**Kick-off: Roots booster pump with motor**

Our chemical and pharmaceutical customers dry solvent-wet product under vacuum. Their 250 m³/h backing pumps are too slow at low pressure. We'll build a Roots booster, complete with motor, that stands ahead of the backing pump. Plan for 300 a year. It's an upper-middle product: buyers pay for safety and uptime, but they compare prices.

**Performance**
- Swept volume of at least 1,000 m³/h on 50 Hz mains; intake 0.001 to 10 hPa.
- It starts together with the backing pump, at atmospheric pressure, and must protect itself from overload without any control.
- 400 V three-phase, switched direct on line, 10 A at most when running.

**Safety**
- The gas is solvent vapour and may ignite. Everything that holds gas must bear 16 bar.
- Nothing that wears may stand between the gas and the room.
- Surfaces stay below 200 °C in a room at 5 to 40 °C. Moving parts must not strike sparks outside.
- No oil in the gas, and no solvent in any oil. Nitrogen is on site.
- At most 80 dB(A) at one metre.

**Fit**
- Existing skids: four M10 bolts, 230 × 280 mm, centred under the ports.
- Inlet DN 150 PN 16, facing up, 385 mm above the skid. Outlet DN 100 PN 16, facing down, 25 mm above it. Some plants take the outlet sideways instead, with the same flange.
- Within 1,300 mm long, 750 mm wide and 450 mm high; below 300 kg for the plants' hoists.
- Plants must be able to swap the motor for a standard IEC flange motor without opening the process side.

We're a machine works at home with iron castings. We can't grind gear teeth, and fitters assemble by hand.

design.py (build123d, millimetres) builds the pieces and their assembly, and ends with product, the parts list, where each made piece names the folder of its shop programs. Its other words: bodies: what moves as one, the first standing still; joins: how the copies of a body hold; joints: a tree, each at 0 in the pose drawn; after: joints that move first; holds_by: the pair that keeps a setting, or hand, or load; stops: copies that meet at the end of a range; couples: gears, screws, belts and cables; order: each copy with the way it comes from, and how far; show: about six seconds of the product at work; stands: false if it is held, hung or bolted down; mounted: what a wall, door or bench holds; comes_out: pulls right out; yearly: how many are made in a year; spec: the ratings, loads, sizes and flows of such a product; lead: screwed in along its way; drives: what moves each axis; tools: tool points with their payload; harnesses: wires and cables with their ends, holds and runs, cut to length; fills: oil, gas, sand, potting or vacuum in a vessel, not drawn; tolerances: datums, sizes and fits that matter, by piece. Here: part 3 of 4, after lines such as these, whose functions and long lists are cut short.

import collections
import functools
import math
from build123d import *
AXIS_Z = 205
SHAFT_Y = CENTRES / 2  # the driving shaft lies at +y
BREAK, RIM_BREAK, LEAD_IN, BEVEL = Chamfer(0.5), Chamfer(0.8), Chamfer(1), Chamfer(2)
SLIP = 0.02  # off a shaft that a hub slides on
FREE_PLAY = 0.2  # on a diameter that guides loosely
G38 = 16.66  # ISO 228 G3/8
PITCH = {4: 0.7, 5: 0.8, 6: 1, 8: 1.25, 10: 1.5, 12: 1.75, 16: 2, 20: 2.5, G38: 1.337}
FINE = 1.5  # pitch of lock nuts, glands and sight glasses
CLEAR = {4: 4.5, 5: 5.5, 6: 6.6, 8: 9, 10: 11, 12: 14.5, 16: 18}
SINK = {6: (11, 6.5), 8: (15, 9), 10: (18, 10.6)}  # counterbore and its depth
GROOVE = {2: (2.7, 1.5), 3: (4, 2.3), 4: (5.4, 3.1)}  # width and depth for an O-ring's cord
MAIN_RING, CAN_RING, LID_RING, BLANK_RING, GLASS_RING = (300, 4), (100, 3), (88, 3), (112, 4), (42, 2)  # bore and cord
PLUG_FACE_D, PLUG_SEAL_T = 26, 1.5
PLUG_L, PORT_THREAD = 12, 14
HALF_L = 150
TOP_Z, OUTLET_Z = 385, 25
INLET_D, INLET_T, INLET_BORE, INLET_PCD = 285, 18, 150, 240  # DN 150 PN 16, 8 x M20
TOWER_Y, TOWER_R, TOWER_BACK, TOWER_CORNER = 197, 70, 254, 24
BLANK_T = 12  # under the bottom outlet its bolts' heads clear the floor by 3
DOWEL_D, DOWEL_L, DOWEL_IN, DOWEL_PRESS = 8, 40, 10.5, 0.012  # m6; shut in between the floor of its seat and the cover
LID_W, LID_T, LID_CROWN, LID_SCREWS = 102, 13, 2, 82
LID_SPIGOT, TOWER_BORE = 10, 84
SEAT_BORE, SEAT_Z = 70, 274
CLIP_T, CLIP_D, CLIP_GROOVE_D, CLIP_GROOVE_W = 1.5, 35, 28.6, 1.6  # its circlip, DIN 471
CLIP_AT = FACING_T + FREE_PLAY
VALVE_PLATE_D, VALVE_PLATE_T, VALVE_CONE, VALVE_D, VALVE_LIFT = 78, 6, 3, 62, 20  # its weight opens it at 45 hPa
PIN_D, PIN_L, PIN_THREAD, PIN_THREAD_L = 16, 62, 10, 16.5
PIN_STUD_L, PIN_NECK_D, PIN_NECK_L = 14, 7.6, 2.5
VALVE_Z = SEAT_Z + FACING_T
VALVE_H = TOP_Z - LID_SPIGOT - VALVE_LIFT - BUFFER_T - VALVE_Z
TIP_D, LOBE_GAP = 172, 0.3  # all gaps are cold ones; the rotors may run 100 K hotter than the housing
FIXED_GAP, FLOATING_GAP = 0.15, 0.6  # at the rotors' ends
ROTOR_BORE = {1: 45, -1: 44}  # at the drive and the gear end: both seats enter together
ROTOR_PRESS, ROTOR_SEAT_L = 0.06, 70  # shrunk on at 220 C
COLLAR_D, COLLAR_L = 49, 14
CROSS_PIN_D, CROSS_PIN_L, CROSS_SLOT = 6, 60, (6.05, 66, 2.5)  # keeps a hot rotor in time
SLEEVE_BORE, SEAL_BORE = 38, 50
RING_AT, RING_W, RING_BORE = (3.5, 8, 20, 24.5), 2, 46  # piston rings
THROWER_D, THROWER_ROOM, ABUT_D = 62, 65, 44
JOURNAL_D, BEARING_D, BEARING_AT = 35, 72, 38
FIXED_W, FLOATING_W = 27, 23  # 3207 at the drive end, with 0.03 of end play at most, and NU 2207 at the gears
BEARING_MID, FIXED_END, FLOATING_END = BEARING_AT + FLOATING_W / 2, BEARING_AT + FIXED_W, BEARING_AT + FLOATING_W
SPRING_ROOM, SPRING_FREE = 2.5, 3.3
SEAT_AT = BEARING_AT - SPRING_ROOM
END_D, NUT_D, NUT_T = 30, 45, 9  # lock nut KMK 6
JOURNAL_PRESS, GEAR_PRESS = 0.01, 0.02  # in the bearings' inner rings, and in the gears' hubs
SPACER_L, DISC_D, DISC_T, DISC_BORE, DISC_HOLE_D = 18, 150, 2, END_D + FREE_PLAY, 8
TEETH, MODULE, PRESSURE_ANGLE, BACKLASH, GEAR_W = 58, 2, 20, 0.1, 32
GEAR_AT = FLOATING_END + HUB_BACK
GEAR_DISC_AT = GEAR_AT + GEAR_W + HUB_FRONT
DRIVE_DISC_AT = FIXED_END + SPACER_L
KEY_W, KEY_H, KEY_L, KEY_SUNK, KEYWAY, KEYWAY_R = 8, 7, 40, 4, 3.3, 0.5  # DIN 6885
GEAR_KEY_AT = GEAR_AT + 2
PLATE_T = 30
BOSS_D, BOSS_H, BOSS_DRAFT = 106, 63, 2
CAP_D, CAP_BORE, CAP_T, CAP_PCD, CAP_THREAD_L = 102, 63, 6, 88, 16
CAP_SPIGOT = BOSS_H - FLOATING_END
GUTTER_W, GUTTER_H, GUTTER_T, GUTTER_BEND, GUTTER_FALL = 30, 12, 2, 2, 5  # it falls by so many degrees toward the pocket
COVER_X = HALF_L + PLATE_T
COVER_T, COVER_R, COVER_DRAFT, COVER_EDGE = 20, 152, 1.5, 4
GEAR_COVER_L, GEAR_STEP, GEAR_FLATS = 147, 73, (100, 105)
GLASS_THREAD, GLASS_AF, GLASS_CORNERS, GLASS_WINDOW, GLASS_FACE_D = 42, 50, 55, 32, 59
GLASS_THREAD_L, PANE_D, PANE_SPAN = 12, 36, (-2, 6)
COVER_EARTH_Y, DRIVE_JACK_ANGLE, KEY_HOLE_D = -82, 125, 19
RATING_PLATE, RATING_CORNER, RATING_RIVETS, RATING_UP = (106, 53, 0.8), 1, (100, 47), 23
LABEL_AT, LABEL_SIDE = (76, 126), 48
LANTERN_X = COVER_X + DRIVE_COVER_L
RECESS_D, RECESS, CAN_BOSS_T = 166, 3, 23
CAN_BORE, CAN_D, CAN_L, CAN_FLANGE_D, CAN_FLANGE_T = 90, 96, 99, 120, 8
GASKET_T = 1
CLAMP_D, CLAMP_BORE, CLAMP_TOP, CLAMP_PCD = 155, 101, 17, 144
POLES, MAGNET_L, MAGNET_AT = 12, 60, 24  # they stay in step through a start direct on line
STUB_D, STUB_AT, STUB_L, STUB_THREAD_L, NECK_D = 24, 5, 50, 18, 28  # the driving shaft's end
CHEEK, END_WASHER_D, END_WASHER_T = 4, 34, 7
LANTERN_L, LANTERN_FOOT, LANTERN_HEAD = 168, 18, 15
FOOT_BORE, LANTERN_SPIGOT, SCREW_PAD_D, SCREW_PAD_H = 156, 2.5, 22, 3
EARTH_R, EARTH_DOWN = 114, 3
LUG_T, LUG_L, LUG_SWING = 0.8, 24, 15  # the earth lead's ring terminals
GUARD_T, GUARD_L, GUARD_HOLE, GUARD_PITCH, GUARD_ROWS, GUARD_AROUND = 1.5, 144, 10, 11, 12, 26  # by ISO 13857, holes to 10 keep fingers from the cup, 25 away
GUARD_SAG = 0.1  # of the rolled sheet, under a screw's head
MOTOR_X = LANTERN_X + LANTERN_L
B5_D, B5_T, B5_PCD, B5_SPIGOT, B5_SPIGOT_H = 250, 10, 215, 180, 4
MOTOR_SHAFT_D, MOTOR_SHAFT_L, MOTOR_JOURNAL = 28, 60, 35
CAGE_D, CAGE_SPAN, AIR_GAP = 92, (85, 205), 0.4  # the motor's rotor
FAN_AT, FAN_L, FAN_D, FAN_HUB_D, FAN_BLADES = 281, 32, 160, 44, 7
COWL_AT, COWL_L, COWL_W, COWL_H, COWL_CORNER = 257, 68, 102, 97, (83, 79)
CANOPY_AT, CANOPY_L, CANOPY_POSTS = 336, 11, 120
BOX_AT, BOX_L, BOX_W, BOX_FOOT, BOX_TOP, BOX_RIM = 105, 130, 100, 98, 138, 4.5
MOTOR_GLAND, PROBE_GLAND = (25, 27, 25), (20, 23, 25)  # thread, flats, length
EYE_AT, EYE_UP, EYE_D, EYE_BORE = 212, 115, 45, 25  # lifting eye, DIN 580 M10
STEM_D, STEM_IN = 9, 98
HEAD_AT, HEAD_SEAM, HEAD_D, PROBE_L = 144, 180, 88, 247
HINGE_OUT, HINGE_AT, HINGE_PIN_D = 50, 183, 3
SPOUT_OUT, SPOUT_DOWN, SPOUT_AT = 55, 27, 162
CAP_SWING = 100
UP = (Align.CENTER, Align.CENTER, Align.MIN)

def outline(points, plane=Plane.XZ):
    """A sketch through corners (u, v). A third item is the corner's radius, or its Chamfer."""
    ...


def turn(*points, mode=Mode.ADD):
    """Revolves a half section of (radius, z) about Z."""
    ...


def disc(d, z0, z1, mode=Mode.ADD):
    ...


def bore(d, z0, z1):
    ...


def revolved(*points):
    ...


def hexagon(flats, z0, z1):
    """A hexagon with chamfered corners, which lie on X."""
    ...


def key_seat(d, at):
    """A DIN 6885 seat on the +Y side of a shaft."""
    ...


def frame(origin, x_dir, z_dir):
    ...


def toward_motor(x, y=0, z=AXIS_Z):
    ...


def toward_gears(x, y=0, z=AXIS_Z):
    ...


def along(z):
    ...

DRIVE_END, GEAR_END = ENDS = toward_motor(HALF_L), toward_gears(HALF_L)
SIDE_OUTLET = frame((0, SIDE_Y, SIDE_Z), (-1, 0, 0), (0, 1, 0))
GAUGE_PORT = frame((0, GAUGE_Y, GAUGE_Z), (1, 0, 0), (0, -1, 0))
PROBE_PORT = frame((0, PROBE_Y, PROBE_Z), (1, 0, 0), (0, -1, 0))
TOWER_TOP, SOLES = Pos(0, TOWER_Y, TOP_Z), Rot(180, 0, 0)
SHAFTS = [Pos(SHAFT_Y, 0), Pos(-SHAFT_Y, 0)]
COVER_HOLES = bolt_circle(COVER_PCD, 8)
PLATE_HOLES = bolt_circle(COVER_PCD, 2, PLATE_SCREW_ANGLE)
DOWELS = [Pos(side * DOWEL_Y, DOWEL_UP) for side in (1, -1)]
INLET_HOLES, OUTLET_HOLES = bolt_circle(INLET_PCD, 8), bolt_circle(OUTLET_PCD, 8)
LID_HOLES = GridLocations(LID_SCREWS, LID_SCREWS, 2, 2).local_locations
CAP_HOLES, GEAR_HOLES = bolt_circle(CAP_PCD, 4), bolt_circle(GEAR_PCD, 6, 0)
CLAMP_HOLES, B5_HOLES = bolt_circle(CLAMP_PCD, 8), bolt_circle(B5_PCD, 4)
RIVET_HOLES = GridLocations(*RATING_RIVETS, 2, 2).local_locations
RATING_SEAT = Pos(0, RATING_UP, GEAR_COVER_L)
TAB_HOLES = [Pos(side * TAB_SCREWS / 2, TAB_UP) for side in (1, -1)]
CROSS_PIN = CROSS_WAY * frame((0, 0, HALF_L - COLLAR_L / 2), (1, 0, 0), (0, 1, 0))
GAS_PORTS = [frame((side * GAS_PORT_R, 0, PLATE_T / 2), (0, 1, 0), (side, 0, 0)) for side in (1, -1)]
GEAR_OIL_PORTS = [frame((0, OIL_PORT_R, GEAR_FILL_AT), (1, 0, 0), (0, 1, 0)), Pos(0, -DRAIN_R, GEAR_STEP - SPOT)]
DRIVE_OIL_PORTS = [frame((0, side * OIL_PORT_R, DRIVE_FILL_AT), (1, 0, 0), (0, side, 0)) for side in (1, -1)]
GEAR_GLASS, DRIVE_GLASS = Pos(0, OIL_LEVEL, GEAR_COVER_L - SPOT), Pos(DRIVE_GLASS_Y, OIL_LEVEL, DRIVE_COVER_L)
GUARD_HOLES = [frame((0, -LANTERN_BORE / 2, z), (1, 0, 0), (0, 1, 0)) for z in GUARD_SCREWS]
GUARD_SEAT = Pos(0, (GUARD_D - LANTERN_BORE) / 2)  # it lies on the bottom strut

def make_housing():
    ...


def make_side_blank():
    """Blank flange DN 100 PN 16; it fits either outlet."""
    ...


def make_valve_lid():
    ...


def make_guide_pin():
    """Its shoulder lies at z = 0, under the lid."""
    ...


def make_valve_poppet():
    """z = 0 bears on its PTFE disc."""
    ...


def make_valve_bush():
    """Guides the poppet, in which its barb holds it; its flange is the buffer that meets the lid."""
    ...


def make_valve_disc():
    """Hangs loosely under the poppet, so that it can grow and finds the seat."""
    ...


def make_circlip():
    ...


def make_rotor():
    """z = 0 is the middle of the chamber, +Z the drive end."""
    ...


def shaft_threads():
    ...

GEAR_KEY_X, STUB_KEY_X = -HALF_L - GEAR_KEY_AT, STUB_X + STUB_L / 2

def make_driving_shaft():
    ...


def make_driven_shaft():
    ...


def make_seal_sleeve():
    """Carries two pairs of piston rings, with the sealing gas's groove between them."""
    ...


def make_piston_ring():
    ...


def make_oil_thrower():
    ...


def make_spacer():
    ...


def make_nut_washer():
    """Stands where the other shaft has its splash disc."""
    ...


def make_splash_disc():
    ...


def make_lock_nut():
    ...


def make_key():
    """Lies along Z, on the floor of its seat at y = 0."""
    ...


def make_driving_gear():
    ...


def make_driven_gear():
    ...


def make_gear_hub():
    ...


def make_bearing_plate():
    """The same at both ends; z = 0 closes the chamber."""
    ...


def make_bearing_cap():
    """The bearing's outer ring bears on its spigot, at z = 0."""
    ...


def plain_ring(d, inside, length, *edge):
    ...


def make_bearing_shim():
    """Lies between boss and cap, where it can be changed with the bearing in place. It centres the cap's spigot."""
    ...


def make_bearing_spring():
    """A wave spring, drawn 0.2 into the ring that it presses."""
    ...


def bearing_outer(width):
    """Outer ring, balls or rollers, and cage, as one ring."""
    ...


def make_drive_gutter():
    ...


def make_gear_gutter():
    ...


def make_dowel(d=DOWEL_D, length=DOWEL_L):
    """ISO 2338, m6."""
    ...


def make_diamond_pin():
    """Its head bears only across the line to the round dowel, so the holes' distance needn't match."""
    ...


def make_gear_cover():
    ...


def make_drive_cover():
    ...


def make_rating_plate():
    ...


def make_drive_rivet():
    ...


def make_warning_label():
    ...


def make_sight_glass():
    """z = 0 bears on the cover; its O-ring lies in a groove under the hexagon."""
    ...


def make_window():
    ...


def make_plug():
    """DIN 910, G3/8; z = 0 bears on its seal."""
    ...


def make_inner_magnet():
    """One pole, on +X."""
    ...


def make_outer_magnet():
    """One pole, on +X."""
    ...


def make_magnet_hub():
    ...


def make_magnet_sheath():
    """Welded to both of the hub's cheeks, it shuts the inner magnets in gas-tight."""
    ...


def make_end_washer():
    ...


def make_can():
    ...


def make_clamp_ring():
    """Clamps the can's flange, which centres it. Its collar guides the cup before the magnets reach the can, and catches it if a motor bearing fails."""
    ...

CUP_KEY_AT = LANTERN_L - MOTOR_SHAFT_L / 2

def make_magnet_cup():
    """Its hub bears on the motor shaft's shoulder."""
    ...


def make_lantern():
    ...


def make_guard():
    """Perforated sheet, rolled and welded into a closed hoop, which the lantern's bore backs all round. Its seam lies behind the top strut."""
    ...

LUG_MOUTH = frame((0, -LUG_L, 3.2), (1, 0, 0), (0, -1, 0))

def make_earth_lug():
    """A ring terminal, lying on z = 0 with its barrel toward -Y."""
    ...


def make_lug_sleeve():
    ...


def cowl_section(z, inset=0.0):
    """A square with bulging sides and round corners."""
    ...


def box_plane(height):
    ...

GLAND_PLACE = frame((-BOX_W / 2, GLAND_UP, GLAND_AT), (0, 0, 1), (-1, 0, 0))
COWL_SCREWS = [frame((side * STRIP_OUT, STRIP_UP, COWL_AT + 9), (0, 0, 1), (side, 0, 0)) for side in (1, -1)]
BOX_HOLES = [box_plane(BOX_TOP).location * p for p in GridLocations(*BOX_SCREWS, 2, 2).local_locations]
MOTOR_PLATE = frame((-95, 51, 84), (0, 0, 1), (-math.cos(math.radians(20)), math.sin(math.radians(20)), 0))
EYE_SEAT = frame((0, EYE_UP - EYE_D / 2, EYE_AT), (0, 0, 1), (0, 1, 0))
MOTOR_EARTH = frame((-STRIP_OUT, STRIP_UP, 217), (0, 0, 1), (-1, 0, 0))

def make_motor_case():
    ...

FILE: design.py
def make_motor_shaft():
    """IEC 60072 shaft end 28 x 60, cage rotor and the fan's seat."""
    r, journal, tail = (MOTOR_SHAFT_D - SLIP) / 2, MOTOR_JOURNAL / 2, MOTOR_SHAFT_D / 2
    with BuildPart() as rotor:
        turn((0, -MOTOR_SHAFT_L), (r, -MOTOR_SHAFT_L, LEAD_IN), (r, 0), (journal, 0), (journal, FAN_AT), (tail, FAN_AT), (tail, FAN_AT + FAN_L), (0, FAN_AT + FAN_L))
        disc(CAGE_D, *CAGE_SPAN)
        key_seat(MOTOR_SHAFT_D, -MOTOR_SHAFT_L / 2)
    return rotor.part


def make_motor_fan():
    """z = 0 bears on the shaft's shoulder."""
    a, hub, r = MOTOR_SHAFT_D / 2, FAN_HUB_D / 2, FAN_D / 2
    with BuildPart() as fan:
        turn((a, 0), (r, 0), (r, 3), (hub, 12), (hub, FAN_L), (a, FAN_L))
        with PolarLocations((hub + r) / 2 - 1, FAN_BLADES):
            Box(r - hub, 2.5, FAN_L - 1, align=UP)
    return fan.part


def make_fan_cowl():
    end = COWL_AT + COWL_L
    with BuildPart() as cowl:
        extrude(cowl_section(COWL_AT), COWL_L)
        fillet(cowl.edges().group_by(Axis.Z)[-1], 2)
        extrude(cowl_section(COWL_AT, 1.2), COWL_L - 1.5, mode=Mode.SUBTRACT)
        with Locations(COWL_SCREWS):
            add(revolved((0, 0), (4.5, 0), (4.5, 7, 2), (0, 7)))
        with BuildSketch(Plane.XY.offset(end)):  # grille
            with Locations([p for p in GridLocations(11, 11, 13, 13).local_locations if p.position.length < 70]):
                Rectangle(8, 8)
        extrude(amount=-2, mode=Mode.SUBTRACT)
    return cowl.part


def make_canopy():
    """Keeps things from falling into the fan; it stands off the cowl on four posts."""
    with BuildPart() as canopy:
        extrude(cowl_section(CANOPY_AT, 0.5), CANOPY_L)
        fillet(canopy.edges().group_by(Axis.Z)[-1], 2)
        extrude(cowl_section(CANOPY_AT, 2), CANOPY_L - 1.5, mode=Mode.SUBTRACT)
        with GridLocations(CANOPY_POSTS, CANOPY_POSTS, 2, 2):
            disc(12, COWL_AT + COWL_L, CANOPY_AT + CANOPY_L - 1)
    return canopy.part


def make_box_lid():
    with BuildPart() as lid:
        with BuildSketch(box_plane(BOX_TOP + 3)):
            RectangleRounded(BOX_W + 2, BOX_L + 2, 6)
        extrude(amount=9, taper=15)
        fillet(lid.edges().group_by(Axis.Y)[-1], 2.5)
        with Locations(BOX_HOLES):
            bore(17, 0, 15)
            add(revolved((0, 0), (4.5, 0), (4.5, 8, 1.5), (0, 8)))
        with Locations([p * along(8) for p in BOX_HOLES]):
            Box(10, 1.2, 3, mode=Mode.SUBTRACT)
        with BuildSketch(box_plane(BOX_TOP)):
            RectangleRounded(BOX_W + 2 * BOX_RIM, BOX_L + 2 * BOX_RIM, 5)
        extrude(amount=3)
        with BuildSketch(box_plane(BOX_TOP)):
            RectangleRounded(BOX_W - 16, BOX_L - 16, 20)
        extrude(amount=9, mode=Mode.SUBTRACT)
    return lid.part


def gland(thread, flats, length):
    """A cable gland: thread toward -Z, body hexagon, cap nut."""
    with BuildPart() as part:
        turn((0, -7), (thread / 2, -7), (thread / 2, 0), (flats / 2 - 2, 0), (flats / 2 - 2, 12), (flats / 2 - 1, 12), (flats / 2 - 1, length, 3), (0, length))
        add([hexagon(flats, 0, 6), hexagon(flats - 1.5, 11, length - 4)])
        bore(thread * 0.6, -7, length)
    return part.part


def gland_seal(thread, length):
    """The rubber insert, shut until a cable is fitted."""
    with BuildPart() as seal:
        disc(thread * 0.6, 8, length - 1.5)
    return seal.part


def make_lifting_eye():
    """Its collar stands on z = 0."""
    with BuildPart() as eye:
        turn((0, 0), (EYE_BORE / 2, 0), (EYE_BORE / 2, 3), (EYE_BORE / 2 - 4, 8), (0, 8))
        with Locations(along(EYE_D / 2 + 0.5)):
            Torus((EYE_D + EYE_BORE) / 4, (EYE_D - EYE_BORE) / 4, rotation=(90, 0, 0))
    return eye.part


def make_motor_plate():
    with BuildPart() as plate:
        with BuildSketch():
            RectangleRounded(52, 37, 2)
        extrude(amount=0.8)
        with GridLocations(45, 0, 2, 1):
            add(revolved((0, 0), (1.8, 0), (1.8, 2, 1), (0, 2)))
    return plate.part


def make_motor_earth_clamp():
    with BuildPart() as clamp:
        Box(16, 12, 4, align=UP)
        add(hexagon(8, 4, 8))
    return clamp.part


# ---------------------------------------------------------------- Temperature probe (bought); z = 0 is the housing's spot face

HINGE = frame((-HINGE_OUT, 0, HINGE_AT), (1, 0, 0), (0, 1, 0))
SPOUT = frame((-SPOUT_OUT, -SPOUT_DOWN, SPOUT_AT), (0, 1, 0), (-1, 0, 0))


def make_probe_fitting():
    with BuildPart() as fitting:
        turn((0, PLUG_SEAL_T - PLUG_L), (G38 / 2, PLUG_SEAL_T - PLUG_L), (G38 / 2, PLUG_SEAL_T), (13.5, PLUG_SEAL_T), (13.5, 4), (8, 4), (8, 16), (0, 16))
        add(hexagon(24, 4, 12), rotation=(0, 0, 30))
        add(hexagon(19, 15, 31), rotation=(0, 0, 30))
        disc(15, 31, 34)
        bore(STEM_D, -PLUG_L, 34)
    return fitting.part


def make_probe_stem():
    with BuildPart() as stem:
        turn((0, -STEM_IN), (STEM_D / 2, -STEM_IN, 3), (STEM_D / 2, HEAD_AT - 18), (10, HEAD_AT - 18), (10, HEAD_AT + 6), (0, HEAD_AT + 6))
        add(hexagon(24, HEAD_AT - 16, HEAD_AT - 6), rotation=(0, 0, 30))
    return stem.part


def make_probe_head():
    r = HEAD_D / 2
    with BuildPart() as head:
        turn((0, HEAD_AT), (17, HEAD_AT), (r, HEAD_SEAM - 14, 8), (r, HEAD_SEAM), (0, HEAD_SEAM))
        with BuildSketch(Plane(SPOUT)):
            RectangleRounded(25, 27, 5)
        extrude(amount=-SPOUT_OUT)
        with Locations(HINGE):
            disc(11, -6, 6)
        extrude(outline([(2 - r, HEAD_SEAM), (-HINGE_OUT - 3, HEAD_SEAM), (2 - r, HEAD_SEAM - 10)]), 6, both=True)
        with BuildSketch(Plane.XY.offset(HEAD_SEAM)):
            SlotCenterPoint((HINGE_OUT - 4, 0), (HINGE_OUT, 0), 11)
        extrude(amount=-10)
        turn((0, HEAD_AT + 12), (22, HEAD_AT + 12), (r - 6, HEAD_SEAM - 10), (r - 6, HEAD_SEAM), (0, HEAD_SEAM), mode=Mode.SUBTRACT)
        disc(42, HEAD_AT + 11, HEAD_SEAM - 4)  # terminal block
        with PolarLocations(15, 6):
            disc(6, HEAD_SEAM - 4, HEAD_SEAM + 4)
        bore(20, HEAD_AT, HEAD_AT + 6)
        with Locations(SPOUT):
            bore(20, -8, 0)
            bore(12, -38, 0)
        with Locations(HINGE):
            bore(HINGE_PIN_D + 0.1, -6, 6)
        with Locations((HINGE_OUT, 0)):
            bore(4, HEAD_SEAM - 10, HEAD_SEAM)
    return head.part


def make_probe_cap():
    r = HEAD_D / 2
    with BuildPart() as cap:
        turn((0, HEAD_SEAM), (r, HEAD_SEAM), (r, HEAD_SEAM + 5, 1.5), (r - 4, HEAD_SEAM + 5, 1.5), (r - 9, PROBE_L, 2.5), (0, PROBE_L))
        for y in (6.2, -10.2):  # hinge ears
            with BuildSketch(Plane(HINGE * along(y))):
                SlotCenterPoint((6, -3), (0, 0), 10)
            extrude(amount=4)
        with Locations(HINGE):
            disc(HINGE_PIN_D, -10.7, 10.7)
        with BuildSketch(Plane.XY.offset(HEAD_SEAM)):
            SlotCenterPoint((HINGE_OUT - 4, 0), (HINGE_OUT, 0), 11)
        extrude(amount=4)
        turn((0, HEAD_SEAM), (r - 6, HEAD_SEAM), (r - 11.5, PROBE_L - 2.5), (0, PROBE_L - 2.5), mode=Mode.SUBTRACT)
        with Locations((HINGE_OUT, 0)):
            bore(CLEAR[4], HEAD_SEAM, HEAD_SEAM + 4)
    return cap.part


# ---------------------------------------------------------------- Standard parts

def shank(d, length):
    turn((0, 0), (d / 2, 0), (d / 2, 0.6 - length), (d / 2 - 0.6, -length), (0, -length))


def hex_socket(flats, top, depth):
    with BuildSketch(Plane.XY.offset(top)) as socket:
        RegularPolygon(flats / 2, 6, major_radius=False)
    extrude(socket.sketch, -depth, mode=Mode.SUBTRACT)


def socket_screw(d, length):
    """ISO 4762."""
    head, flats = {4: (7, 3), 5: (8.5, 4), 6: (10, 5), 8: (13, 6), 10: (16, 8)}[d]
    with BuildPart() as screw:
        shank(d, length)
        turn((0, 0), (head / 2, 0), (head / 2, 0.9 * d), (head / 2 - 0.1 * d, d), (0, d))
        hex_socket(flats, d, 0.55 * d)
    return screw.part


def hex_bolt(d, length):
    """ISO 4017."""
    flats, height = {8: (13, 5.3), 12: (18, 7.5), 16: (24, 10)}[d]
    with BuildPart() as bolt:
        shank(d, length)
        add(hexagon(flats, 0, height))
    return bolt.part


def set_screw(d, length):
    """ISO 4026."""
    with BuildPart() as screw:
        shank(d, length)
        hex_socket(d / 2, 0, d / 2)
    return screw.part


WASHER = {8: (16, 8.4, 1.6), 12: (24, 13, 2.5)}  # ISO 7089
LOCK_WASHER = (15, 8.4, 0.8)  # DIN 6798 A, pressed flat


def o_ring(size):
    with BuildPart() as ring:
        Torus((size[0] + size[1]) / 2, size[1] / 2)
    return ring.part


def in_groove(ring):
    """From a grooved face down to the middle of its O-ring."""
    return along(-GROOVE[ring[1]][1] / 2)


# ---------------------------------------------------------------- Places

FLIP = Rot(180, 0, 0)
QUARTER = Rot(0, 0, 90)  # the driven rotor's phase
DRIVING, DRIVEN = toward_motor(0, SHAFT_Y), toward_motor(0, -SHAFT_Y) * QUARTER
SHAFT_ENDS = [s * end for end in (along(HALF_L), Rot(0, 180, 0) * along(HALF_L)) for s in (DRIVING, DRIVEN)]  # drive end first, driving shaft first
SEATS = [DRIVE_END * p for p in SHAFTS] + [GEAR_END * p for p in reversed(SHAFTS)]  # the same places, standing upright
DRIVE_COVER, GEAR_COVER = COVERS = [end * along(PLATE_T) for end in ENDS]
COUPLING, MOTOR = toward_motor(LANTERN_X, SHAFT_Y), toward_motor(MOTOR_X, SHAFT_Y)
CAPS = [seat * along(z) for seat, z in zip(SEATS, 2 * [FIXED_END] + 2 * [FLOATING_END])]
PLUGS = [end * p for end in ENDS for p in GAS_PORTS] + [DRIVE_COVER * p for p in DRIVE_OIL_PORTS] + [GEAR_COVER * p for p in GEAR_OIL_PORTS] + [GAUGE_PORT]
GLASSES = [DRIVE_COVER * DRIVE_GLASS, GEAR_COVER * GEAR_GLASS]
RATING = GEAR_COVER * RATING_SEAT
EARTH_POINTS = [toward_gears(LANTERN_HEAD - MOTOR_X, SHAFT_Y - EARTH_R, AXIS_Z - EARTH_DOWN) * Rot(0, 0, -LUG_SWING), toward_motor(LANTERN_X, COVER_EARTH_Y)]
KEYS = [end * Pos(0, END_D / 2 - KEY_SUNK, GEAR_KEY_AT) for end in SHAFT_ENDS[2:]] + [
    COUPLING * Pos(0, STUB_D / 2 - KEY_SUNK, STUB_AT + STUB_L / 2), COUPLING * Pos(0, MOTOR_SHAFT_D / 2 - KEY_SUNK, CUP_KEY_AT)]
POLE_PLACES = [COUPLING * along(MAGNET_AT) * Rot(0, 0, k * 360 / POLES) for k in range(POLES)]

if __name__ == "__main__":
    plate, rotor, sleeve, thrower, piston_ring = make_bearing_plate(), make_rotor(), make_seal_sleeve(), make_oil_thrower(), make_piston_ring()
    shim, cap, spacer, splash_disc, nut_washer = make_bearing_shim(), make_bearing_cap(), make_spacer(), make_splash_disc(), make_nut_washer()

    lock_washer = plain_ring(*LOCK_WASHER)

    def at(places, piece, z=0.0):
        return [place * along(z) * piece for place in places]

    assembly = Compound(children=[
        make_housing(),  # Housing-1
        SIDE_OUTLET * make_side_blank(),  # Side blank-1
        SIDE_OUTLET * in_groove(BLANK_RING) * o_ring(BLANK_RING),  # Blank O-ring-1
        *at([SIDE_OUTLET * p for p in OUTLET_HOLES], hex_bolt(16, 30), BLANK_T),  # Blank bolt
        Pos(0, TOWER_Y, SEAT_Z) * make_valve_disc(),  # Valve disc-1

        Pos(0, TOWER_Y, VALVE_Z - CLIP_AT - CLIP_GROOVE_W) * make_circlip(),  # Circlip-1
        Pos(0, TOWER_Y, VALVE_Z) * make_valve_poppet(),  # Valve poppet-1
        Pos(0, TOWER_Y, VALVE_Z + VALVE_H) * make_valve_bush(),  # Valve bush-1
        TOWER_TOP * along(-LID_SPIGOT) * make_guide_pin(),  # Guide pin-1
        TOWER_TOP * make_valve_lid(),  # Valve lid-1
        TOWER_TOP * FLIP * in_groove(LID_RING) * o_ring(LID_RING),  # Lid O-ring-1
        *at([TOWER_TOP * p for p in LID_HOLES], socket_screw(6, 16), LID_T - SINK[6][1]),  # Lid screw
        *at([DRIVING, DRIVEN], rotor),  # Rotor
        DRIVING * make_driving_shaft(),  # Driving shaft-1
        DRIVEN * make_driven_shaft(),  # Driven shaft-1
        *at([DRIVING * CROSS_PIN, DRIVEN * CROSS_PIN], make_dowel(CROSS_PIN_D, CROSS_PIN_L), -CROSS_PIN_L / 2),  # Cross pin
        *at(ENDS, plate),  # Bearing plate
        *at([end * DOWELS[0] for end in ENDS], make_dowel(), -DOWEL_IN),  # Dowel
        *at([end * DOWELS[1] for end in ENDS], make_diamond_pin(), -DOWEL_IN),  # Diamond pin
        *at([end * p for end in ENDS for p in PLATE_HOLES], socket_screw(8, 35), PLATE_T - SINK[8][1]),  # Plate screw
        *at([end * face * in_groove(MAIN_RING) for end in ENDS for face in (FLIP, along(PLATE_T))], o_ring(MAIN_RING)),  # Main O-ring
        *at(SHAFT_ENDS, sleeve),  # Seal sleeve
        *at([seat * along(z) for seat in SEATS for z in RING_AT], piston_ring),  # Piston ring
        *at(SHAFT_ENDS, thrower, PLATE_T),  # Oil thrower
        *at(SEATS, make_bearing_spring(), SEAT_AT),  # Bearing spring
        *at(SEATS[:2], plain_ring(ABUT_D, JOURNAL_D, FIXED_W, BREAK), BEARING_AT),  # Ball bearing inner
        *at(SEATS[:2], bearing_outer(FIXED_W), BEARING_AT),  # Ball bearing outer
        *at(SEATS[2:], plain_ring(ABUT_D, JOURNAL_D, FLOATING_W, BREAK), BEARING_AT),  # Roller bearing inner
        *at(SEATS[2:], bearing_outer(FLOATING_W), BEARING_AT),  # Roller bearing outer
        *at(SEATS[:2], shim, BOSS_H),  # Bearing shim
        *at(CAPS, cap),  # Bearing cap
        *at([place * p for place in CAPS for p in CAP_HOLES], socket_screw(6, 20), CAP_SPIGOT + CAP_T),  # Cap screw
        DRIVE_END * along(BOSS_H) * make_drive_gutter(),  # Drive gutter-1
        GEAR_END * along(BOSS_H) * make_gear_gutter(),  # Gear gutter-1
        *at([end * p for end in ENDS for p in TAB_HOLES], socket_screw(5, 10), BOSS_H + GUTTER_T),  # Gutter screw
        *at(KEYS, make_key()),  # Key
        SHAFT_ENDS[2] * along(GEAR_AT) * make_driving_gear(),  # Driving gear-1
        SHAFT_ENDS[3] * along(GEAR_AT) * make_gear_hub(),  # Gear hub-1
        SHAFT_ENDS[3] * along(GEAR_AT) * make_driven_gear(),  # Driven gear-1
        *at([SHAFT_ENDS[3] * p for p in GEAR_HOLES], plain_ring(*WASHER[8]), GEAR_AT + GEAR_W),  # Gear washer
        *at([SHAFT_ENDS[3] * p for p in GEAR_HOLES], socket_screw(8, 45), GEAR_AT + GEAR_W + WASHER[8][2]),  # Gear screw
        *at(SHAFT_ENDS[:2], spacer, FIXED_END),  # Spacer
        *at([SHAFT_ENDS[1] * along(DRIVE_DISC_AT), SHAFT_ENDS[2] * along(GEAR_DISC_AT)], splash_disc),  # Splash disc
        *at([SHAFT_ENDS[0] * along(DRIVE_DISC_AT), SHAFT_ENDS[3] * along(GEAR_DISC_AT)], nut_washer),  # Nut washer
        *at([end * along(z) for end, z in zip(SHAFT_ENDS, 2 * [DRIVE_DISC_AT] + 2 * [GEAR_DISC_AT])], make_lock_nut(), DISC_T),  # Lock nut
        GEAR_COVER * make_gear_cover(),  # Gear cover-1
        DRIVE_COVER * make_drive_cover(),  # Drive cover-1
        *at([cover * p for cover in COVERS for p in COVER_HOLES], socket_screw(10, 55), COVER_T - SINK[10][1]),  # Cover screw
        *at(PLUGS + [PROBE_PORT], plain_ring(23, 17, PLUG_SEAL_T)),  # Plug seal
        *at(PLUGS, make_plug(), PLUG_SEAL_T),  # Screw plug
        *at([glass * FLIP * in_groove(GLASS_RING) for glass in GLASSES], o_ring(GLASS_RING)),  # Sight glass seal
        *at(GLASSES, make_sight_glass()),  # Sight glass
        *at(GLASSES, make_window()),  # Sight glass window
        RATING * make_rating_plate(),  # Rating plate-1
        *at([RATING * p for p in RIVET_HOLES], make_drive_rivet(), RATING_PLATE[2]),  # Drive rivet
        toward_gears(COVER_X + GEAR_COVER_L, *LABEL_AT) * make_warning_label(),  # Warning label-1
        COUPLING * make_magnet_hub(),  # Magnet hub-1
        *at(POLE_PLACES, make_inner_magnet()),  # Inner magnet
        COUPLING * make_magnet_sheath(),  # Magnet sheath-1
        COUPLING * along(STUB_AT + STUB_L) * make_end_washer(),  # End washer-1
        COUPLING * along(STUB_AT + STUB_L + END_WASHER_T) * lock_washer,  # End lock washer-1
        COUPLING * along(STUB_AT + STUB_L + END_WASHER_T + LOCK_WASHER[2]) * socket_screw(8, 25),  # End screw-1
        COUPLING * along(-2 * RECESS) * in_groove(CAN_RING) * o_ring(CAN_RING),  # Can O-ring-1
        COUPLING * make_can(),  # Can-1
        COUPLING * along(CAN_FLANGE_T - 2 * RECESS) * plain_ring(CAN_FLANGE_D, CAN_D + 10, GASKET_T),  # Can gasket-1
        COUPLING * make_clamp_ring(),  # Clamp ring-1
        *at([COUPLING * p for p in CLAMP_HOLES], socket_screw(6, 30), CLAMP_TOP),  # Clamp screw
        COUPLING * make_magnet_cup(),  # Magnet cup-1
        *at(POLE_PLACES, make_outer_magnet()),  # Outer magnet
        KEYS[3] * Rot(-90, 0, 0) * along(KEY_H + 8) * set_screw(8, 8),  # Set screw-1
        COUPLING * make_lantern(),  # Lantern-1
        *at([COUPLING * p for p in B5_HOLES], socket_screw(10, 35), LANTERN_FOOT + SCREW_PAD_H),  # Lantern screw
        COUPLING * GUARD_SEAT * make_guard(),  # Guard-1
        *at([COUPLING * p for p in GUARD_HOLES], socket_screw(5, 10), GUARD_T + GUARD_SAG),  # Guard screw
        *at(EARTH_POINTS, make_earth_lug()),  # Earth lug
        *at(EARTH_POINTS, make_lug_sleeve()),  # Earth lug sleeve
        *at(EARTH_POINTS, lock_washer, LUG_T),  # Earth lock washer
        *at(EARTH_POINTS, hex_bolt(8, 12), LUG_T + LOCK_WASHER[2]),  # Earth screw
        MOTOR * make_motor_case(),  # Motor case-1
        MOTOR * make_motor_shaft(),  # Motor shaft-1
        MOTOR * along(FAN_AT) * make_motor_fan(),  # Motor fan-1
        MOTOR * make_fan_cowl(),  # Motor cowl-1
        MOTOR * make_canopy(),  # Motor canopy-1
        MOTOR * make_box_lid(),  # Terminal box lid-1
        MOTOR * EYE_SEAT * make_lifting_eye(),  # Motor lifting eye-1
        MOTOR * MOTOR_PLATE * make_motor_plate(),  # Motor plate-1
        MOTOR * MOTOR_EARTH * make_motor_earth_clamp(),  # Motor earth clamp-1
        MOTOR * GLAND_PLACE * gland(*MOTOR_GLAND),  # Motor gland-1
        MOTOR * GLAND_PLACE * gland_seal(*MOTOR_GLAND[::2]),  # Motor gland insert-1
        *at([MOTOR * p for p in B5_HOLES], plain_ring(*WASHER[12]), B5_T),  # Motor washer
        *at([MOTOR * p for p in B5_HOLES], hex_bolt(12, 25), B5_T + WASHER[12][2]),  # Motor bolt
        PROBE_PORT * make_probe_fitting(),  # Probe fitting-1
        PROBE_PORT * make_probe_stem(),  # Probe stem-1
        PROBE_PORT * make_probe_head(),  # Probe head-1
        PROBE_PORT * make_probe_cap(),  # Probe cap-1
        PROBE_PORT * Pos(HINGE_OUT, 0, HEAD_SEAM + 4) * socket_screw(4, 12),  # Probe cap screw-1
        PROBE_PORT * SPOUT * gland(*PROBE_GLAND),  # Probe gland-1
        PROBE_PORT * SPOUT * gland_seal(*PROBE_GLAND[::2]),  # Probe gland insert-1
    ])


# ---------------------------------------------------------------- Product

GREY, RED, MOTOR_GREY = "#d3d3d8 paint", "#b8211a paint", "#4d5a68 paint"
MOTOR_UNIT = "three-phase motor IEC 100L B5, 3 kW, 2900 rpm, 400 V 6 A, Ex e, IP55, with thermistors and fan canopy"
PROBE_UNIT = "resistance thermometer 2 x Pt100, stem 9 mm, with hinged connection head, Ex"
GLASS_UNIT = "oil sight glass M42x1.5 with fused window"
LUG_UNIT = "insulated ring terminal DIN 46237 8-2.5"
LOCK_UNIT = "serrated lock washer DIN 6798 A 8.4"
BALL_UNIT = "double-row angular contact ball bearing 3207, 35x72x27"
ROLLER_UNIT = "cylindrical roller bearing NU2207, 35x72x23"
X, Y, Z, BACK_X, BACK_Y, BACK_Z = [1, 0, 0], [0, 1, 0], [0, 0, 1], [-1, 0, 0], [0, -1, 0], [0, 0, -1]


def made(name, material, finish, **more):
    return {name: {"folder": name.lower().replace(" ", "_"), "material": material, "finish": finish, **more}}


def unit(name, material, finish, grams, **more):
    return {"bought": name, "material": material, "finish": finish, "grams": grams, **more}


def thread(male, d, pitch, z0, z1, place=Location()):
    return {"male": male, "d": d, "pitch": pitch, "from": point(place * along(z0)), "to": point(place * along(z1))}


def drawing(datums, *features):
    return {"general": "ISO 2768-mK", "datums": datums, "features": list(features)}


def rotor_drawing():
    """Its bores take the shrink fit, and its lobes and length set the running gaps. The waists come off the lobes' cutter, and keep the same band."""
    seats = [[0, d / 2, side * (HALF_L - ROTOR_SEAT_L / 2)] for side, d in ROTOR_BORE.items()]
    fixed, floating = ([COLLAR_D / 2 + 4, 0, z] for z in (HALF_L - FIXED_GAP, FLOATING_GAP - HALF_L))
    lobes = [{"at": [0, side * TIP_D / 2, 0], "size": [-0.04, 0], "position": 0.04} for side in (1, -1)]
    return drawing([seats[0], fixed], *[{"at": at, "size": "H6"} for at in seats], *lobes,
                   {"at": floating, "place": 0.03}, {"at": [COLLAR_D / 2 - 0.5, 0, HALF_L - COLLAR_L], "place": 0.03})


def shaft_drawing():
    """The seats of rotor and gear run true to the journals."""
    journals = [[(JOURNAL_D + JOURNAL_PRESS) / 2, 0, side * (HALF_L + BEARING_MID)] for side in (1, -1)]
    seats = [[(d + ROTOR_PRESS) / 2, 0, side * (HALF_L - ROTOR_SEAT_L / 2)] for side, d in ROTOR_BORE.items()] + [[(END_D + GEAR_PRESS) / 2, 0, GEAR_KEY_X]]
    sleeves = [[(SLEEVE_BORE - SLIP) / 2, 0, side * (HALF_L + PLATE_T / 2)] for side in (1, -1)]
    return drawing([*journals, [COLLAR_D / 2 - 2, 0, HALF_L]], *[{"at": at, "size": "js5", "ra": 0.4} for at in journals],
                   *[{"at": at, "size": "js5", "position": 0.02} for at in seats], *[{"at": at, "size": "js6"} for at in sleeves],
                   {"at": [COLLAR_D / 2 - 1, 0, HALF_L - COLLAR_L], "place": 0.03})


def gear_drawing(bore_d, z0, *features):
    """Its bore, and the face at z0, locate it."""
    seat = [bore_d / 2, 0, GEAR_W / 2]
    return drawing([seat, [bore_d / 2 + 4, 0, z0]], {"at": seat, "size": "H6", "ra": 0.8}, *features)


def sleeve_drawing(length):
    """Sleeve and thrower lie between the shaft's collar and its bearing."""
    seat, face = [SLEEVE_BORE / 2, 0, length / 2], (SLEEVE_BORE + ABUT_D) / 4
    return drawing([[face, 0, 0], seat], {"at": seat, "size": "H7"}, {"at": [face, 0, length], "place": 0.03})


def point(place):
    return [round(v, 3) for v in place.position]


def way(axis):
    return [round(v, 6) for v in axis.direction]


def copies(name, count, group=0):
    """The names of count copies; group picks the first such set, the second, and so on."""
    return [f"{name}-{group * count + k + 1}" for k in range(count)]


def put(names, side=None, travel=0):
    step = {"put": [names] if isinstance(names, str) else names}
    return {**step, "from": side, "travel": travel} if side else step


def group(name, *steps):
    return {"group": name, "steps": list(steps)}


def fit_from_outside(name, holes, length):
    """Screws that have a flange or fins behind them come in sideways, and then go home along the shafts."""
    return [{**put(f"{name}-{k + 1}"), "path": [[length, 0, 0], [0, *(round(v / 2, 1) for v in point(p)[:2])]]} for k, p in enumerate(holes)]


def fit_plugs(*numbers):
    return [put(f"{name}-{n}", way(PLUGS[n - 1].z_axis), 15) for n in numbers for name in ("Plug seal", "Screw plug")]


def fit_plate(end):
    """end: 0 at the drive, 1 at the gears."""
    out, back = (X, BACK_X) if end == 0 else (BACK_X, X)
    inner, outer = copies("Main O-ring", 2, end)
    return [put([f"Dowel-{end + 1}", f"Diamond pin-{end + 1}"], out, 20),
            group(f"plate {end + 1}", put(f"Bearing plate-{end + 1}"), put(inner, back, 10), put(outer, out, 40)),
            put(f"@plate {end + 1}", out, 230), put(copies("Plate screw", 2, end), out, 50)]


SHAFT_OF = 2 * ["Driving shaft-1", "Driven shaft-1"]  # by seat
BEARING_OF = [(f"{kind} bearing inner-{n}", f"{kind} bearing outer-{n}") for kind in ("Ball", "Roller") for n in (1, 2)]


def fit_rotor(n, place):
    """Once the rotor is shrunk on, its lobes are gauged from the journals, and it is balanced on them to G 2.5."""
    return [group(f"rotor {n}", put(SHAFT_OF[n - 1]), put(f"Cross pin-{n}", way((place * CROSS_PIN).z_axis), CROSS_PIN_L), put(f"Rotor-{n}", BACK_X, 460)),
            put(f"@rotor {n}", BACK_X, 530)]


def fit_bearing(seat):
    """With the rotor against the drive end's plate, the fixed bearing's height over its boss gives the shim's thickness."""
    n, out = seat + 1, X if seat < 2 else BACK_X
    stack = [f"@seal {n}", f"Oil thrower-{n}", f"Bearing spring-{n}", list(BEARING_OF[seat]), *[f"Bearing shim-{n}"] * (seat < 2), f"Bearing cap-{n}"]
    return [group(f"seal {n}", put(f"Seal sleeve-{n}"), *[put(ring, out, 35) for ring in copies("Piston ring", 4, seat)]),
            *[put(names, out, 230) for names in stack], put(copies("Cap screw", 4, seat), out, 25)]


def on_shaft(k):
    """What turns with the driving (0) or driven (1) shaft at both of its ends."""
    return [SHAFT_OF[k], f"Rotor-{k + 1}", f"Cross pin-{k + 1}", f"Key-{k + 1}", f"Spacer-{k + 1}", f"Nut washer-{k + 1}", f"Splash disc-{2 - k}", BEARING_OF[k][0], BEARING_OF[k + 2][0],
            *[f"{name}-{seat + 1}" for name in ("Seal sleeve", "Oil thrower", "Lock nut") for seat in (k, k + 2)]]


MOTOR_PARTS = ["Motor case-1", "Motor shaft-1", "Motor fan-1", "Motor cowl-1", "Motor canopy-1", "Terminal box lid-1", "Motor lifting eye-1", "Motor plate-1", "Motor earth clamp-1"]
CAN_RIM, CLAMP_SEAT, CUP_SEAT = [(CAN_FLANGE_D - FREE_PLAY) / 2, 0, 0], [CAN_FLANGE_D / 2, 0, 0], [MOTOR_SHAFT_D / 2, 0, CUP_KEY_AT]
RPM = 2900
SHOW_TURN = 288

product = {
    "name": "Roots vacuum pump with motor",
    "yearly": 300,
    "pieces": {
        # the ductile iron is GJS-400 (GGG-40)
        **made("Housing", "ductile iron", GREY, inside="cast iron", threads=[thread(False, G38, PITCH[G38], 0, -PORT_THREAD, port) for port in (GAUGE_PORT, PROBE_PORT)]),
        **made("Side blank", "mild steel S235", GREY),  # blank and lid are bare where they meet the gas
        **made("Valve lid", "ductile iron", GREY, threads=[thread(False, PIN_THREAD, PITCH[PIN_THREAD], -LID_SPIGOT, PIN_THREAD_L - LID_SPIGOT)]),
        **made("Guide pin", "stainless steel 304", "stainless steel", threads=[thread(True, PIN_THREAD, PITCH[PIN_THREAD], PIN_NECK_L, PIN_STUD_L)]),
        **made("Valve poppet", "stainless steel 304", "stainless steel"),
        **made("Valve bush", "PEEK ESD", "black plastic"),
        **made("Valve disc", "PTFE", "white plastic"),
        **made("Rotor", "ductile iron", "cast iron"),
        **made("Driving shaft", "alloy steel 42CrMo4", "steel", threads=shaft_threads()),
        **made("Driven shaft", "alloy steel 42CrMo4", "steel", threads=shaft_threads()),
        **made("Bearing plate", "ductile iron", GREY),  # only its rim is painted
        **made("Seal sleeve", "alloy steel 42CrMo4", "steel"),
        **made("Oil thrower", "steel C45", "steel"),
        **made("Bearing shim", "mild steel S235", "steel"),
        **made("Bearing cap", "steel C45", "steel"),
        **made("Drive gutter", "steel DC01", "steel"),
        **made("Gear gutter", "steel DC01", "steel"),
        **made("Driving gear", "nitriding steel 31CrMoV9", "steel"),
        **made("Driven gear", "nitriding steel 31CrMoV9", "steel"),
        **made("Gear hub", "steel C45", "steel"),
        **made("Spacer", "steel C45", "steel"),
        **made("Splash disc", "steel DC01", "steel"),
        **made("Gear cover", "ductile iron", GREY, inside="cast iron"),
        **made("Drive cover", "ductile iron", GREY, inside="cast iron"),
        **made("Rating plate", "aluminium 5052-H32", "aluminium"),
        **made("Magnet hub", "stainless steel 430", "stainless steel"),
        **made("Magnet sheath", "stainless steel 316L", "stainless steel"),
        **made("End washer", "steel C45", "steel"),
        **made("Can", "ceramic ZrO2", "#2b2b2e plastic"),
        **made("Clamp ring", "bronze CuSn12", "bronze"),  # it strikes no sparks from the cup
        **made("Magnet cup", "structural steel S355", "blackened steel"),
        **made("Lantern", "cast iron", RED),
        **made("Guard", "stainless steel 304", "stainless steel"),
        "Blank O-ring": {"bought": "ORING 112x4", "material": "rubber FKM"},
        "Lid O-ring": {"bought": "ORING 88x3", "material": "rubber FKM"},
        "Main O-ring": {"bought": "ORING 300x4", "material": "rubber FKM"},
        "Can O-ring": {"bought": "ORING 100x3", "material": "rubber FKM"},
        "Sight glass seal": {"bought": "ORING 42x2", "material": "rubber FKM"},
        "Blank bolt": {"bought": "ISO4017 M16x30"},
        "Lid screw": {"bought": "ISO4762 M6x16", "finish": "zinc steel"},
        "Dowel": {"bought": "ISO2338 8x40"},
        "Cross pin": {"bought": "ISO2338 6x60"},
        "Plate screw": {"bought": "ISO4762 M8x35"},
        "Cap screw": {"bought": "ISO4762 M6x20", "finish": "blackened steel"},
        "Gutter screw": {"bought": "ISO4762 M5x10", "finish": "blackened steel"},
        "Gear washer": {"bought": "ISO7089 M8", "finish": "blackened steel"},
        "Gear screw": {"bought": "ISO4762 M8x45", "finish": "blackened steel"},
        "Cover screw": {"bought": "ISO4762 M10x55", "finish": "zinc steel"},
        "End screw": {"bought": "ISO4762 M8x25", "finish": "blackened steel"},
        "Clamp screw": {"bought": "ISO4762 M6x30"},
        "Set screw": {"bought": "ISO4026 M8x8"},
        "Lantern screw": {"bought": "ISO4762 M10x35"},
        "Guard screw": {"bought": "ISO4762 M5x10"},
        "Earth screw": {"bought": "ISO4017 M8x12"},
        "Motor washer": {"bought": "ISO7089 M12"},
        "Motor bolt": {"bought": "ISO4017 M12x25"},
        "Probe cap screw": {"bought": "ISO4762 M4x12"},
        "Ball bearing inner": unit(BALL_UNIT, "bearing steel 100Cr6", "steel", 120),
        "Ball bearing outer": unit(BALL_UNIT, "bearing steel 100Cr6", "steel", 320),
        "Roller bearing inner": unit(ROLLER_UNIT, "bearing steel 100Cr6", "steel", 100),
        "Roller bearing outer": unit(ROLLER_UNIT, "bearing steel 100Cr6", "steel", 300),
        "Bearing spring": unit(f"wave spring washer 64x71x0.8, six waves, free height {SPRING_FREE}", "spring steel", "blackened steel", 5, flexible=True),
        "Piston ring": unit("piston ring 50x46x2, grey iron, split, springs outward", "cast iron", "cast iron", 4, flexible=True),
        "Circlip": unit("circlip DIN 471 30x1.5, stainless", "stainless spring steel 301", "stainless steel", 3, flexible=True),
        "Earth lug": unit(LUG_UNIT, "copper", "zinc steel", 2),
        "Earth lug sleeve": unit(LUG_UNIT, "PVC", "#1d63a8 plastic", 0.2),
        "Earth lock washer": unit(LOCK_UNIT, "spring steel", "zinc steel", 0.7),
        "End lock washer": unit(LOCK_UNIT + ", blackened", "spring steel", "blackened steel", 0.7),
        "Diamond pin": unit("diamond locating pin 8 x 40, shank m6, head f7, hardened", "bearing steel 100Cr6", "steel", 11),
        "Key": unit("parallel key DIN 6885 A 8x7x40", "steel C45", "steel", 17),
        "Nut washer": unit("shim ring DIN 988 30x42x2", "spring steel", "steel", 11),
        "Lock nut": unit("lock nut KMK 6, M30x1.5, with locking insert", "steel C45", "steel", 60, threads=[thread(False, END_D, FINE, 0, NUT_T)]),
        "Plug seal": unit("sealing ring DIN 7603 17x23x1.5", "soft iron", "steel", 2),
        "Screw plug": unit("screw plug DIN 910 G3/8", "stainless steel 304", "stainless steel", 40, threads=[thread(True, G38, PITCH[G38], 0, -PLUG_L)]),
        "Sight glass": unit(GLASS_UNIT, "stainless steel 304", "chrome", 130, threads=[thread(True, GLASS_THREAD, FINE, 0, -GLASS_THREAD_L)]),
        "Sight glass window": unit(GLASS_UNIT, "glass", "clear", 20),
        "Drive rivet": unit("round head grooved pin ISO 8746 2x4", "stainless steel 304", "blackened steel", 0.2),
        "Warning label": unit("self-adhesive sign ISO 7010 W017, 50 mm", "PVC", "#e8a317 plastic", 0.4),
        # magnetised radially; north and south face the can by turns, so each row has six of either kind
        "Inner magnet": unit("SmCo loaf magnet 18.6 x 8 x 60, crown R43, Sm2Co17, Br 1.08 T", "magnet SmCo", "nickel", 71),
        "Outer magnet": unit("NdFeB flat-backed magnet 25.5 x 4.5 x 60, hollow R49.5, N42UH", "magnet NdFeB", "nickel", 58),
        "Can gasket": unit("flat gasket 106x120x1, pressed aramid fibre", "aramid paper", "#4f7a5a plastic", 4),
        "Motor case": unit(MOTOR_UNIT, "cast iron", MOTOR_GREY, 21000, threads=[thread(False, MOTOR_GLAND[0], FINE, 0, -5, GLAND_PLACE)]),
        "Motor shaft": unit(MOTOR_UNIT, "steel C45", "steel", 7800),
        "Motor fan": unit(MOTOR_UNIT, "PA6", "black plastic", 190),
        "Motor cowl": unit(MOTOR_UNIT, "steel DC01", "#66737f paint", 800),
        "Motor canopy": unit(MOTOR_UNIT, "steel DC01", "black paint", 500),
        "Terminal box lid": unit(MOTOR_UNIT, "cast iron", "#66737f paint", 550),
        "Motor lifting eye": unit(MOTOR_UNIT, "mild steel S235", MOTOR_GREY, 110),
        "Motor plate": unit(MOTOR_UNIT, "brass C260", "brass", 13),
        "Motor earth clamp": unit(MOTOR_UNIT, "stainless steel 304", "stainless steel", 8),
        "Motor gland": unit("cable gland M25x1.5, Ex e", "brass C360", "nickel", 60, threads=[thread(True, MOTOR_GLAND[0], FINE, 0, -7)]),
        "Motor gland insert": unit("cable gland M25x1.5, Ex e", "rubber NBR", "#55596b plastic", 4),
        "Probe fitting": unit("compression fitting G3/8 for a 9 mm stem", "stainless steel 316", "stainless steel", 80, threads=[thread(True, G38, PITCH[G38], PLUG_SEAL_T, PLUG_SEAL_T - PLUG_L)]),
        "Probe stem": unit(PROBE_UNIT, "stainless steel 316", "stainless steel", 150),
        "Probe head": unit(PROBE_UNIT, "aluminium A380", "#1670b8 paint", 260,
                           threads=[thread(False, PROBE_GLAND[0], FINE, 0, -8, SPOUT), thread(False, 4, PITCH[4], HEAD_SEAM, HEAD_SEAM - 10, Pos(HINGE_OUT, 0))]),
        "Probe cap": unit(PROBE_UNIT, "aluminium A380", "#c9c9cf paint", 140),
        "Probe gland": unit("cable gland M20x1.5", "PA6", "#dcdce0 plastic", 10, threads=[thread(True, PROBE_GLAND[0], FINE, 0, -7)]),
        "Probe gland insert": unit("cable gland M20x1.5", "rubber NBR", "black rubber", 2),
    },
    "bodies": {
        "frame": ["Housing-1"],
        "driving rotor": [*on_shaft(0), "Driving gear-1", "Key-3", "Magnet hub-1", *copies("Inner magnet", POLES), "Magnet sheath-1", "End washer-1", "End lock washer-1", "End screw-1"],
        "driven rotor": [*on_shaft(1), "Gear hub-1", "Driven gear-1", *copies("Gear washer", 6), *copies("Gear screw", 6)],
        "motor rotor": ["Motor shaft-1", "Motor fan-1", "Key-4", "Magnet cup-1", *copies("Outer magnet", POLES), "Set screw-1"],
        "valve": ["Valve poppet-1", "Valve bush-1", "Valve disc-1", "Circlip-1"],
        "probe cap": ["Probe cap-1"],
        "probe cap screw": ["Probe cap screw-1"],
    },
    "joins": [
        *[[f"Rotor-{k + 1}", SHAFT_OF[k], "press"] for k in range(2)],  # shrunk on hot
        *[[f"Cross pin-{k + 1}", SHAFT_OF[k], "press"] for k in range(2)],
        *[[BEARING_OF[seat][0], SHAFT_OF[seat], "press"] for seat in range(4)],
        *[[hub, SHAFT_OF[k], "press"] for k, hub in enumerate(("Driving gear-1", "Gear hub-1"))],  # warmed to 120 C
        *[[dowel, "Housing-1", "press"] for dowel in copies("Dowel", 2) + copies("Diamond pin", 2)],  # H7/m6, tapped in and shut in by the cover
        *[[rivet, "Gear cover-1", "press"] for rivet in copies("Drive rivet", 4)],
        *[[pole, "Magnet hub-1", "glue"] for pole in copies("Inner magnet", POLES)],
        *[[pole, "Magnet cup-1", "glue"] for pole in copies("Outer magnet", POLES)],
        ["Magnet sheath-1", "Magnet hub-1", "weld"],  # by pulsed laser, all round both ends, and tested with helium
        ["Valve bush-1", "Valve poppet-1", "snap"],
        ["Circlip-1", "Valve poppet-1", "snap"],
        # medium thread lock, on what turns or would come loose unseen; a key undoes it
        *[[screw, "Gear hub-1", "glue"] for screw in copies("Gear screw", 6)],
        *[[screw, f"Bearing plate-{end + 1}", "glue"] for end in range(2) for screw in copies("Cap screw", 8, end) + copies("Gutter screw", 2, end)],
        *[[screw, "Lantern-1", "glue"] for screw in copies("Guard screw", 2)],
        ["Set screw-1", "Magnet cup-1", "glue"],
        ["Guide pin-1", "Valve lid-1", "glue"],
        ["Warning label-1", "Gear cover-1", "glue"],
        ["Probe stem-1", "Probe fitting-1", "crimp"],  # the fitting's nut swages its ferrule onto the stem
    ],
    "joints": [
        {"name": "motor", "type": "hinge", "on": "frame", "moves": "motor rotor", "at": point(MOTOR), "axis": BACK_X},
        {"name": "driving rotor", "type": "hinge", "on": "frame", "moves": "driving rotor", "at": point(DRIVING), "axis": BACK_X},
        {"name": "driven rotor", "type": "hinge", "on": "frame", "moves": "driven rotor", "at": point(DRIVEN), "axis": BACK_X},
        {"name": "overflow valve", "type": "slide", "on": "frame", "moves": "valve", "at": [0, TOWER_Y, VALVE_Z + VALVE_H], "axis": Z, "range": [0, VALVE_LIFT], "holds_by": "load"},
        {"name": "probe cap screw", "type": "screw", "on": "frame", "moves": "probe cap screw", "at": point(PROBE_PORT * Pos(HINGE_OUT, 0, HEAD_SEAM)), "axis": BACK_Y,
         "pitch": PITCH[4], "range": [0, 18 * 360], "comes_out": True},
        {"name": "probe cap", "type": "hinge", "on": "frame", "moves": "probe cap", "at": point(PROBE_PORT * HINGE), "axis": BACK_Z, "range": [0, CAP_SWING],
         "after": {"probe cap screw": 18 * 360}, "holds_by": "hand"},
    ],
    "stops": [
        {"joint": "overflow valve", "at": 0, "between": ["Valve disc-1", "Housing-1"]},
        {"joint": "overflow valve", "at": VALVE_LIFT, "between": ["Valve bush-1", "Valve lid-1"]},
        {"joint": "probe cap", "at": 0, "between": ["Probe cap-1", "Probe head-1"]},
    ],
    "couples": [
        {"follows": "driving rotor", "drive": "motor", "ratio": 1, "between": ["Inner magnet-1", "Outer magnet-1"]},  # no teeth: the magnets pull through the can, and slip near 70 N m
        {"follows": "driven rotor", "drive": "driving rotor", "ratio": -1, "between": ["Driven gear-1", "Driving gear-1"]},
    ],
    # On the 50 Hz mains; the plant's converter may run it from 1,500 to 3,600 rpm.
    "drives": [{"joint": "motor", "by": ["Motor case-1", "Motor shaft-1"], "rated": 9.9, "peak": 25, "speed": 6 * RPM, "brake": False}],
    "tools": [{"on": "Housing-1", "at": [0, -INLET_PCD / 2, TOP_Z], "payload_kg": 50}],  # it carries only the inlet's pipework; the load is an estimate
    # At rest the oil stands 5 mm over the middle of the glasses.
    "fills": [{"in": "Gear cover-1", "of": "mineral oil", "litres": 1.55}, {"in": "Drive cover-1", "of": "mineral oil", "litres": 1.35}],
    "stands": False,
    "mounted": ["Housing-1"],
    # Supply: 3 x 400 V, 50 Hz, 6 A from the plant's fuses, overload relay and contactor or converter. Its cable enters the M25 gland and ends on the motor's six studs and earth terminal.
    # Sensors: the winding thermistors end in the same box, the two Pt100 (1 mA) behind the probe's M20 gland; both trip the plant's contactor.
    # The plant's cables aren't part of the pump, whose only wire is the earth lead across the lantern.
    "harnesses": [{
        "name": "Earth lead", "after": "Earth lug-2",
        "ends": {end: {"on": on, "drawn": f"Earth lug-{k + 1}", "by": "ring M8", "at": point(EARTH_POINTS[k] * LUG_MOUTH), "out": way((EARTH_POINTS[k] * LUG_MOUTH).z_axis)}
                 for k, (end, on) in enumerate((("lantern", "Lantern-1"), ("pump", "Drive cover-1")))},
        "runs": [["lantern", 175, [MOTOR_X - 45, -50, AXIS_Z - 44], [LANTERN_X + 35, -74, AXIS_Z - 44], "pump"]],
        "wires": [["PE", "lantern.1", "pump.1", "2.5 mm2 green-yellow"]],
    }],
    "order": [
        put("Housing-1"),
        *fit_plate(0),
        *fit_rotor(1, DRIVING), *fit_rotor(2, DRIVEN),
        *fit_plate(1),
        *[step for seat in range(4) for step in fit_bearing(seat)],
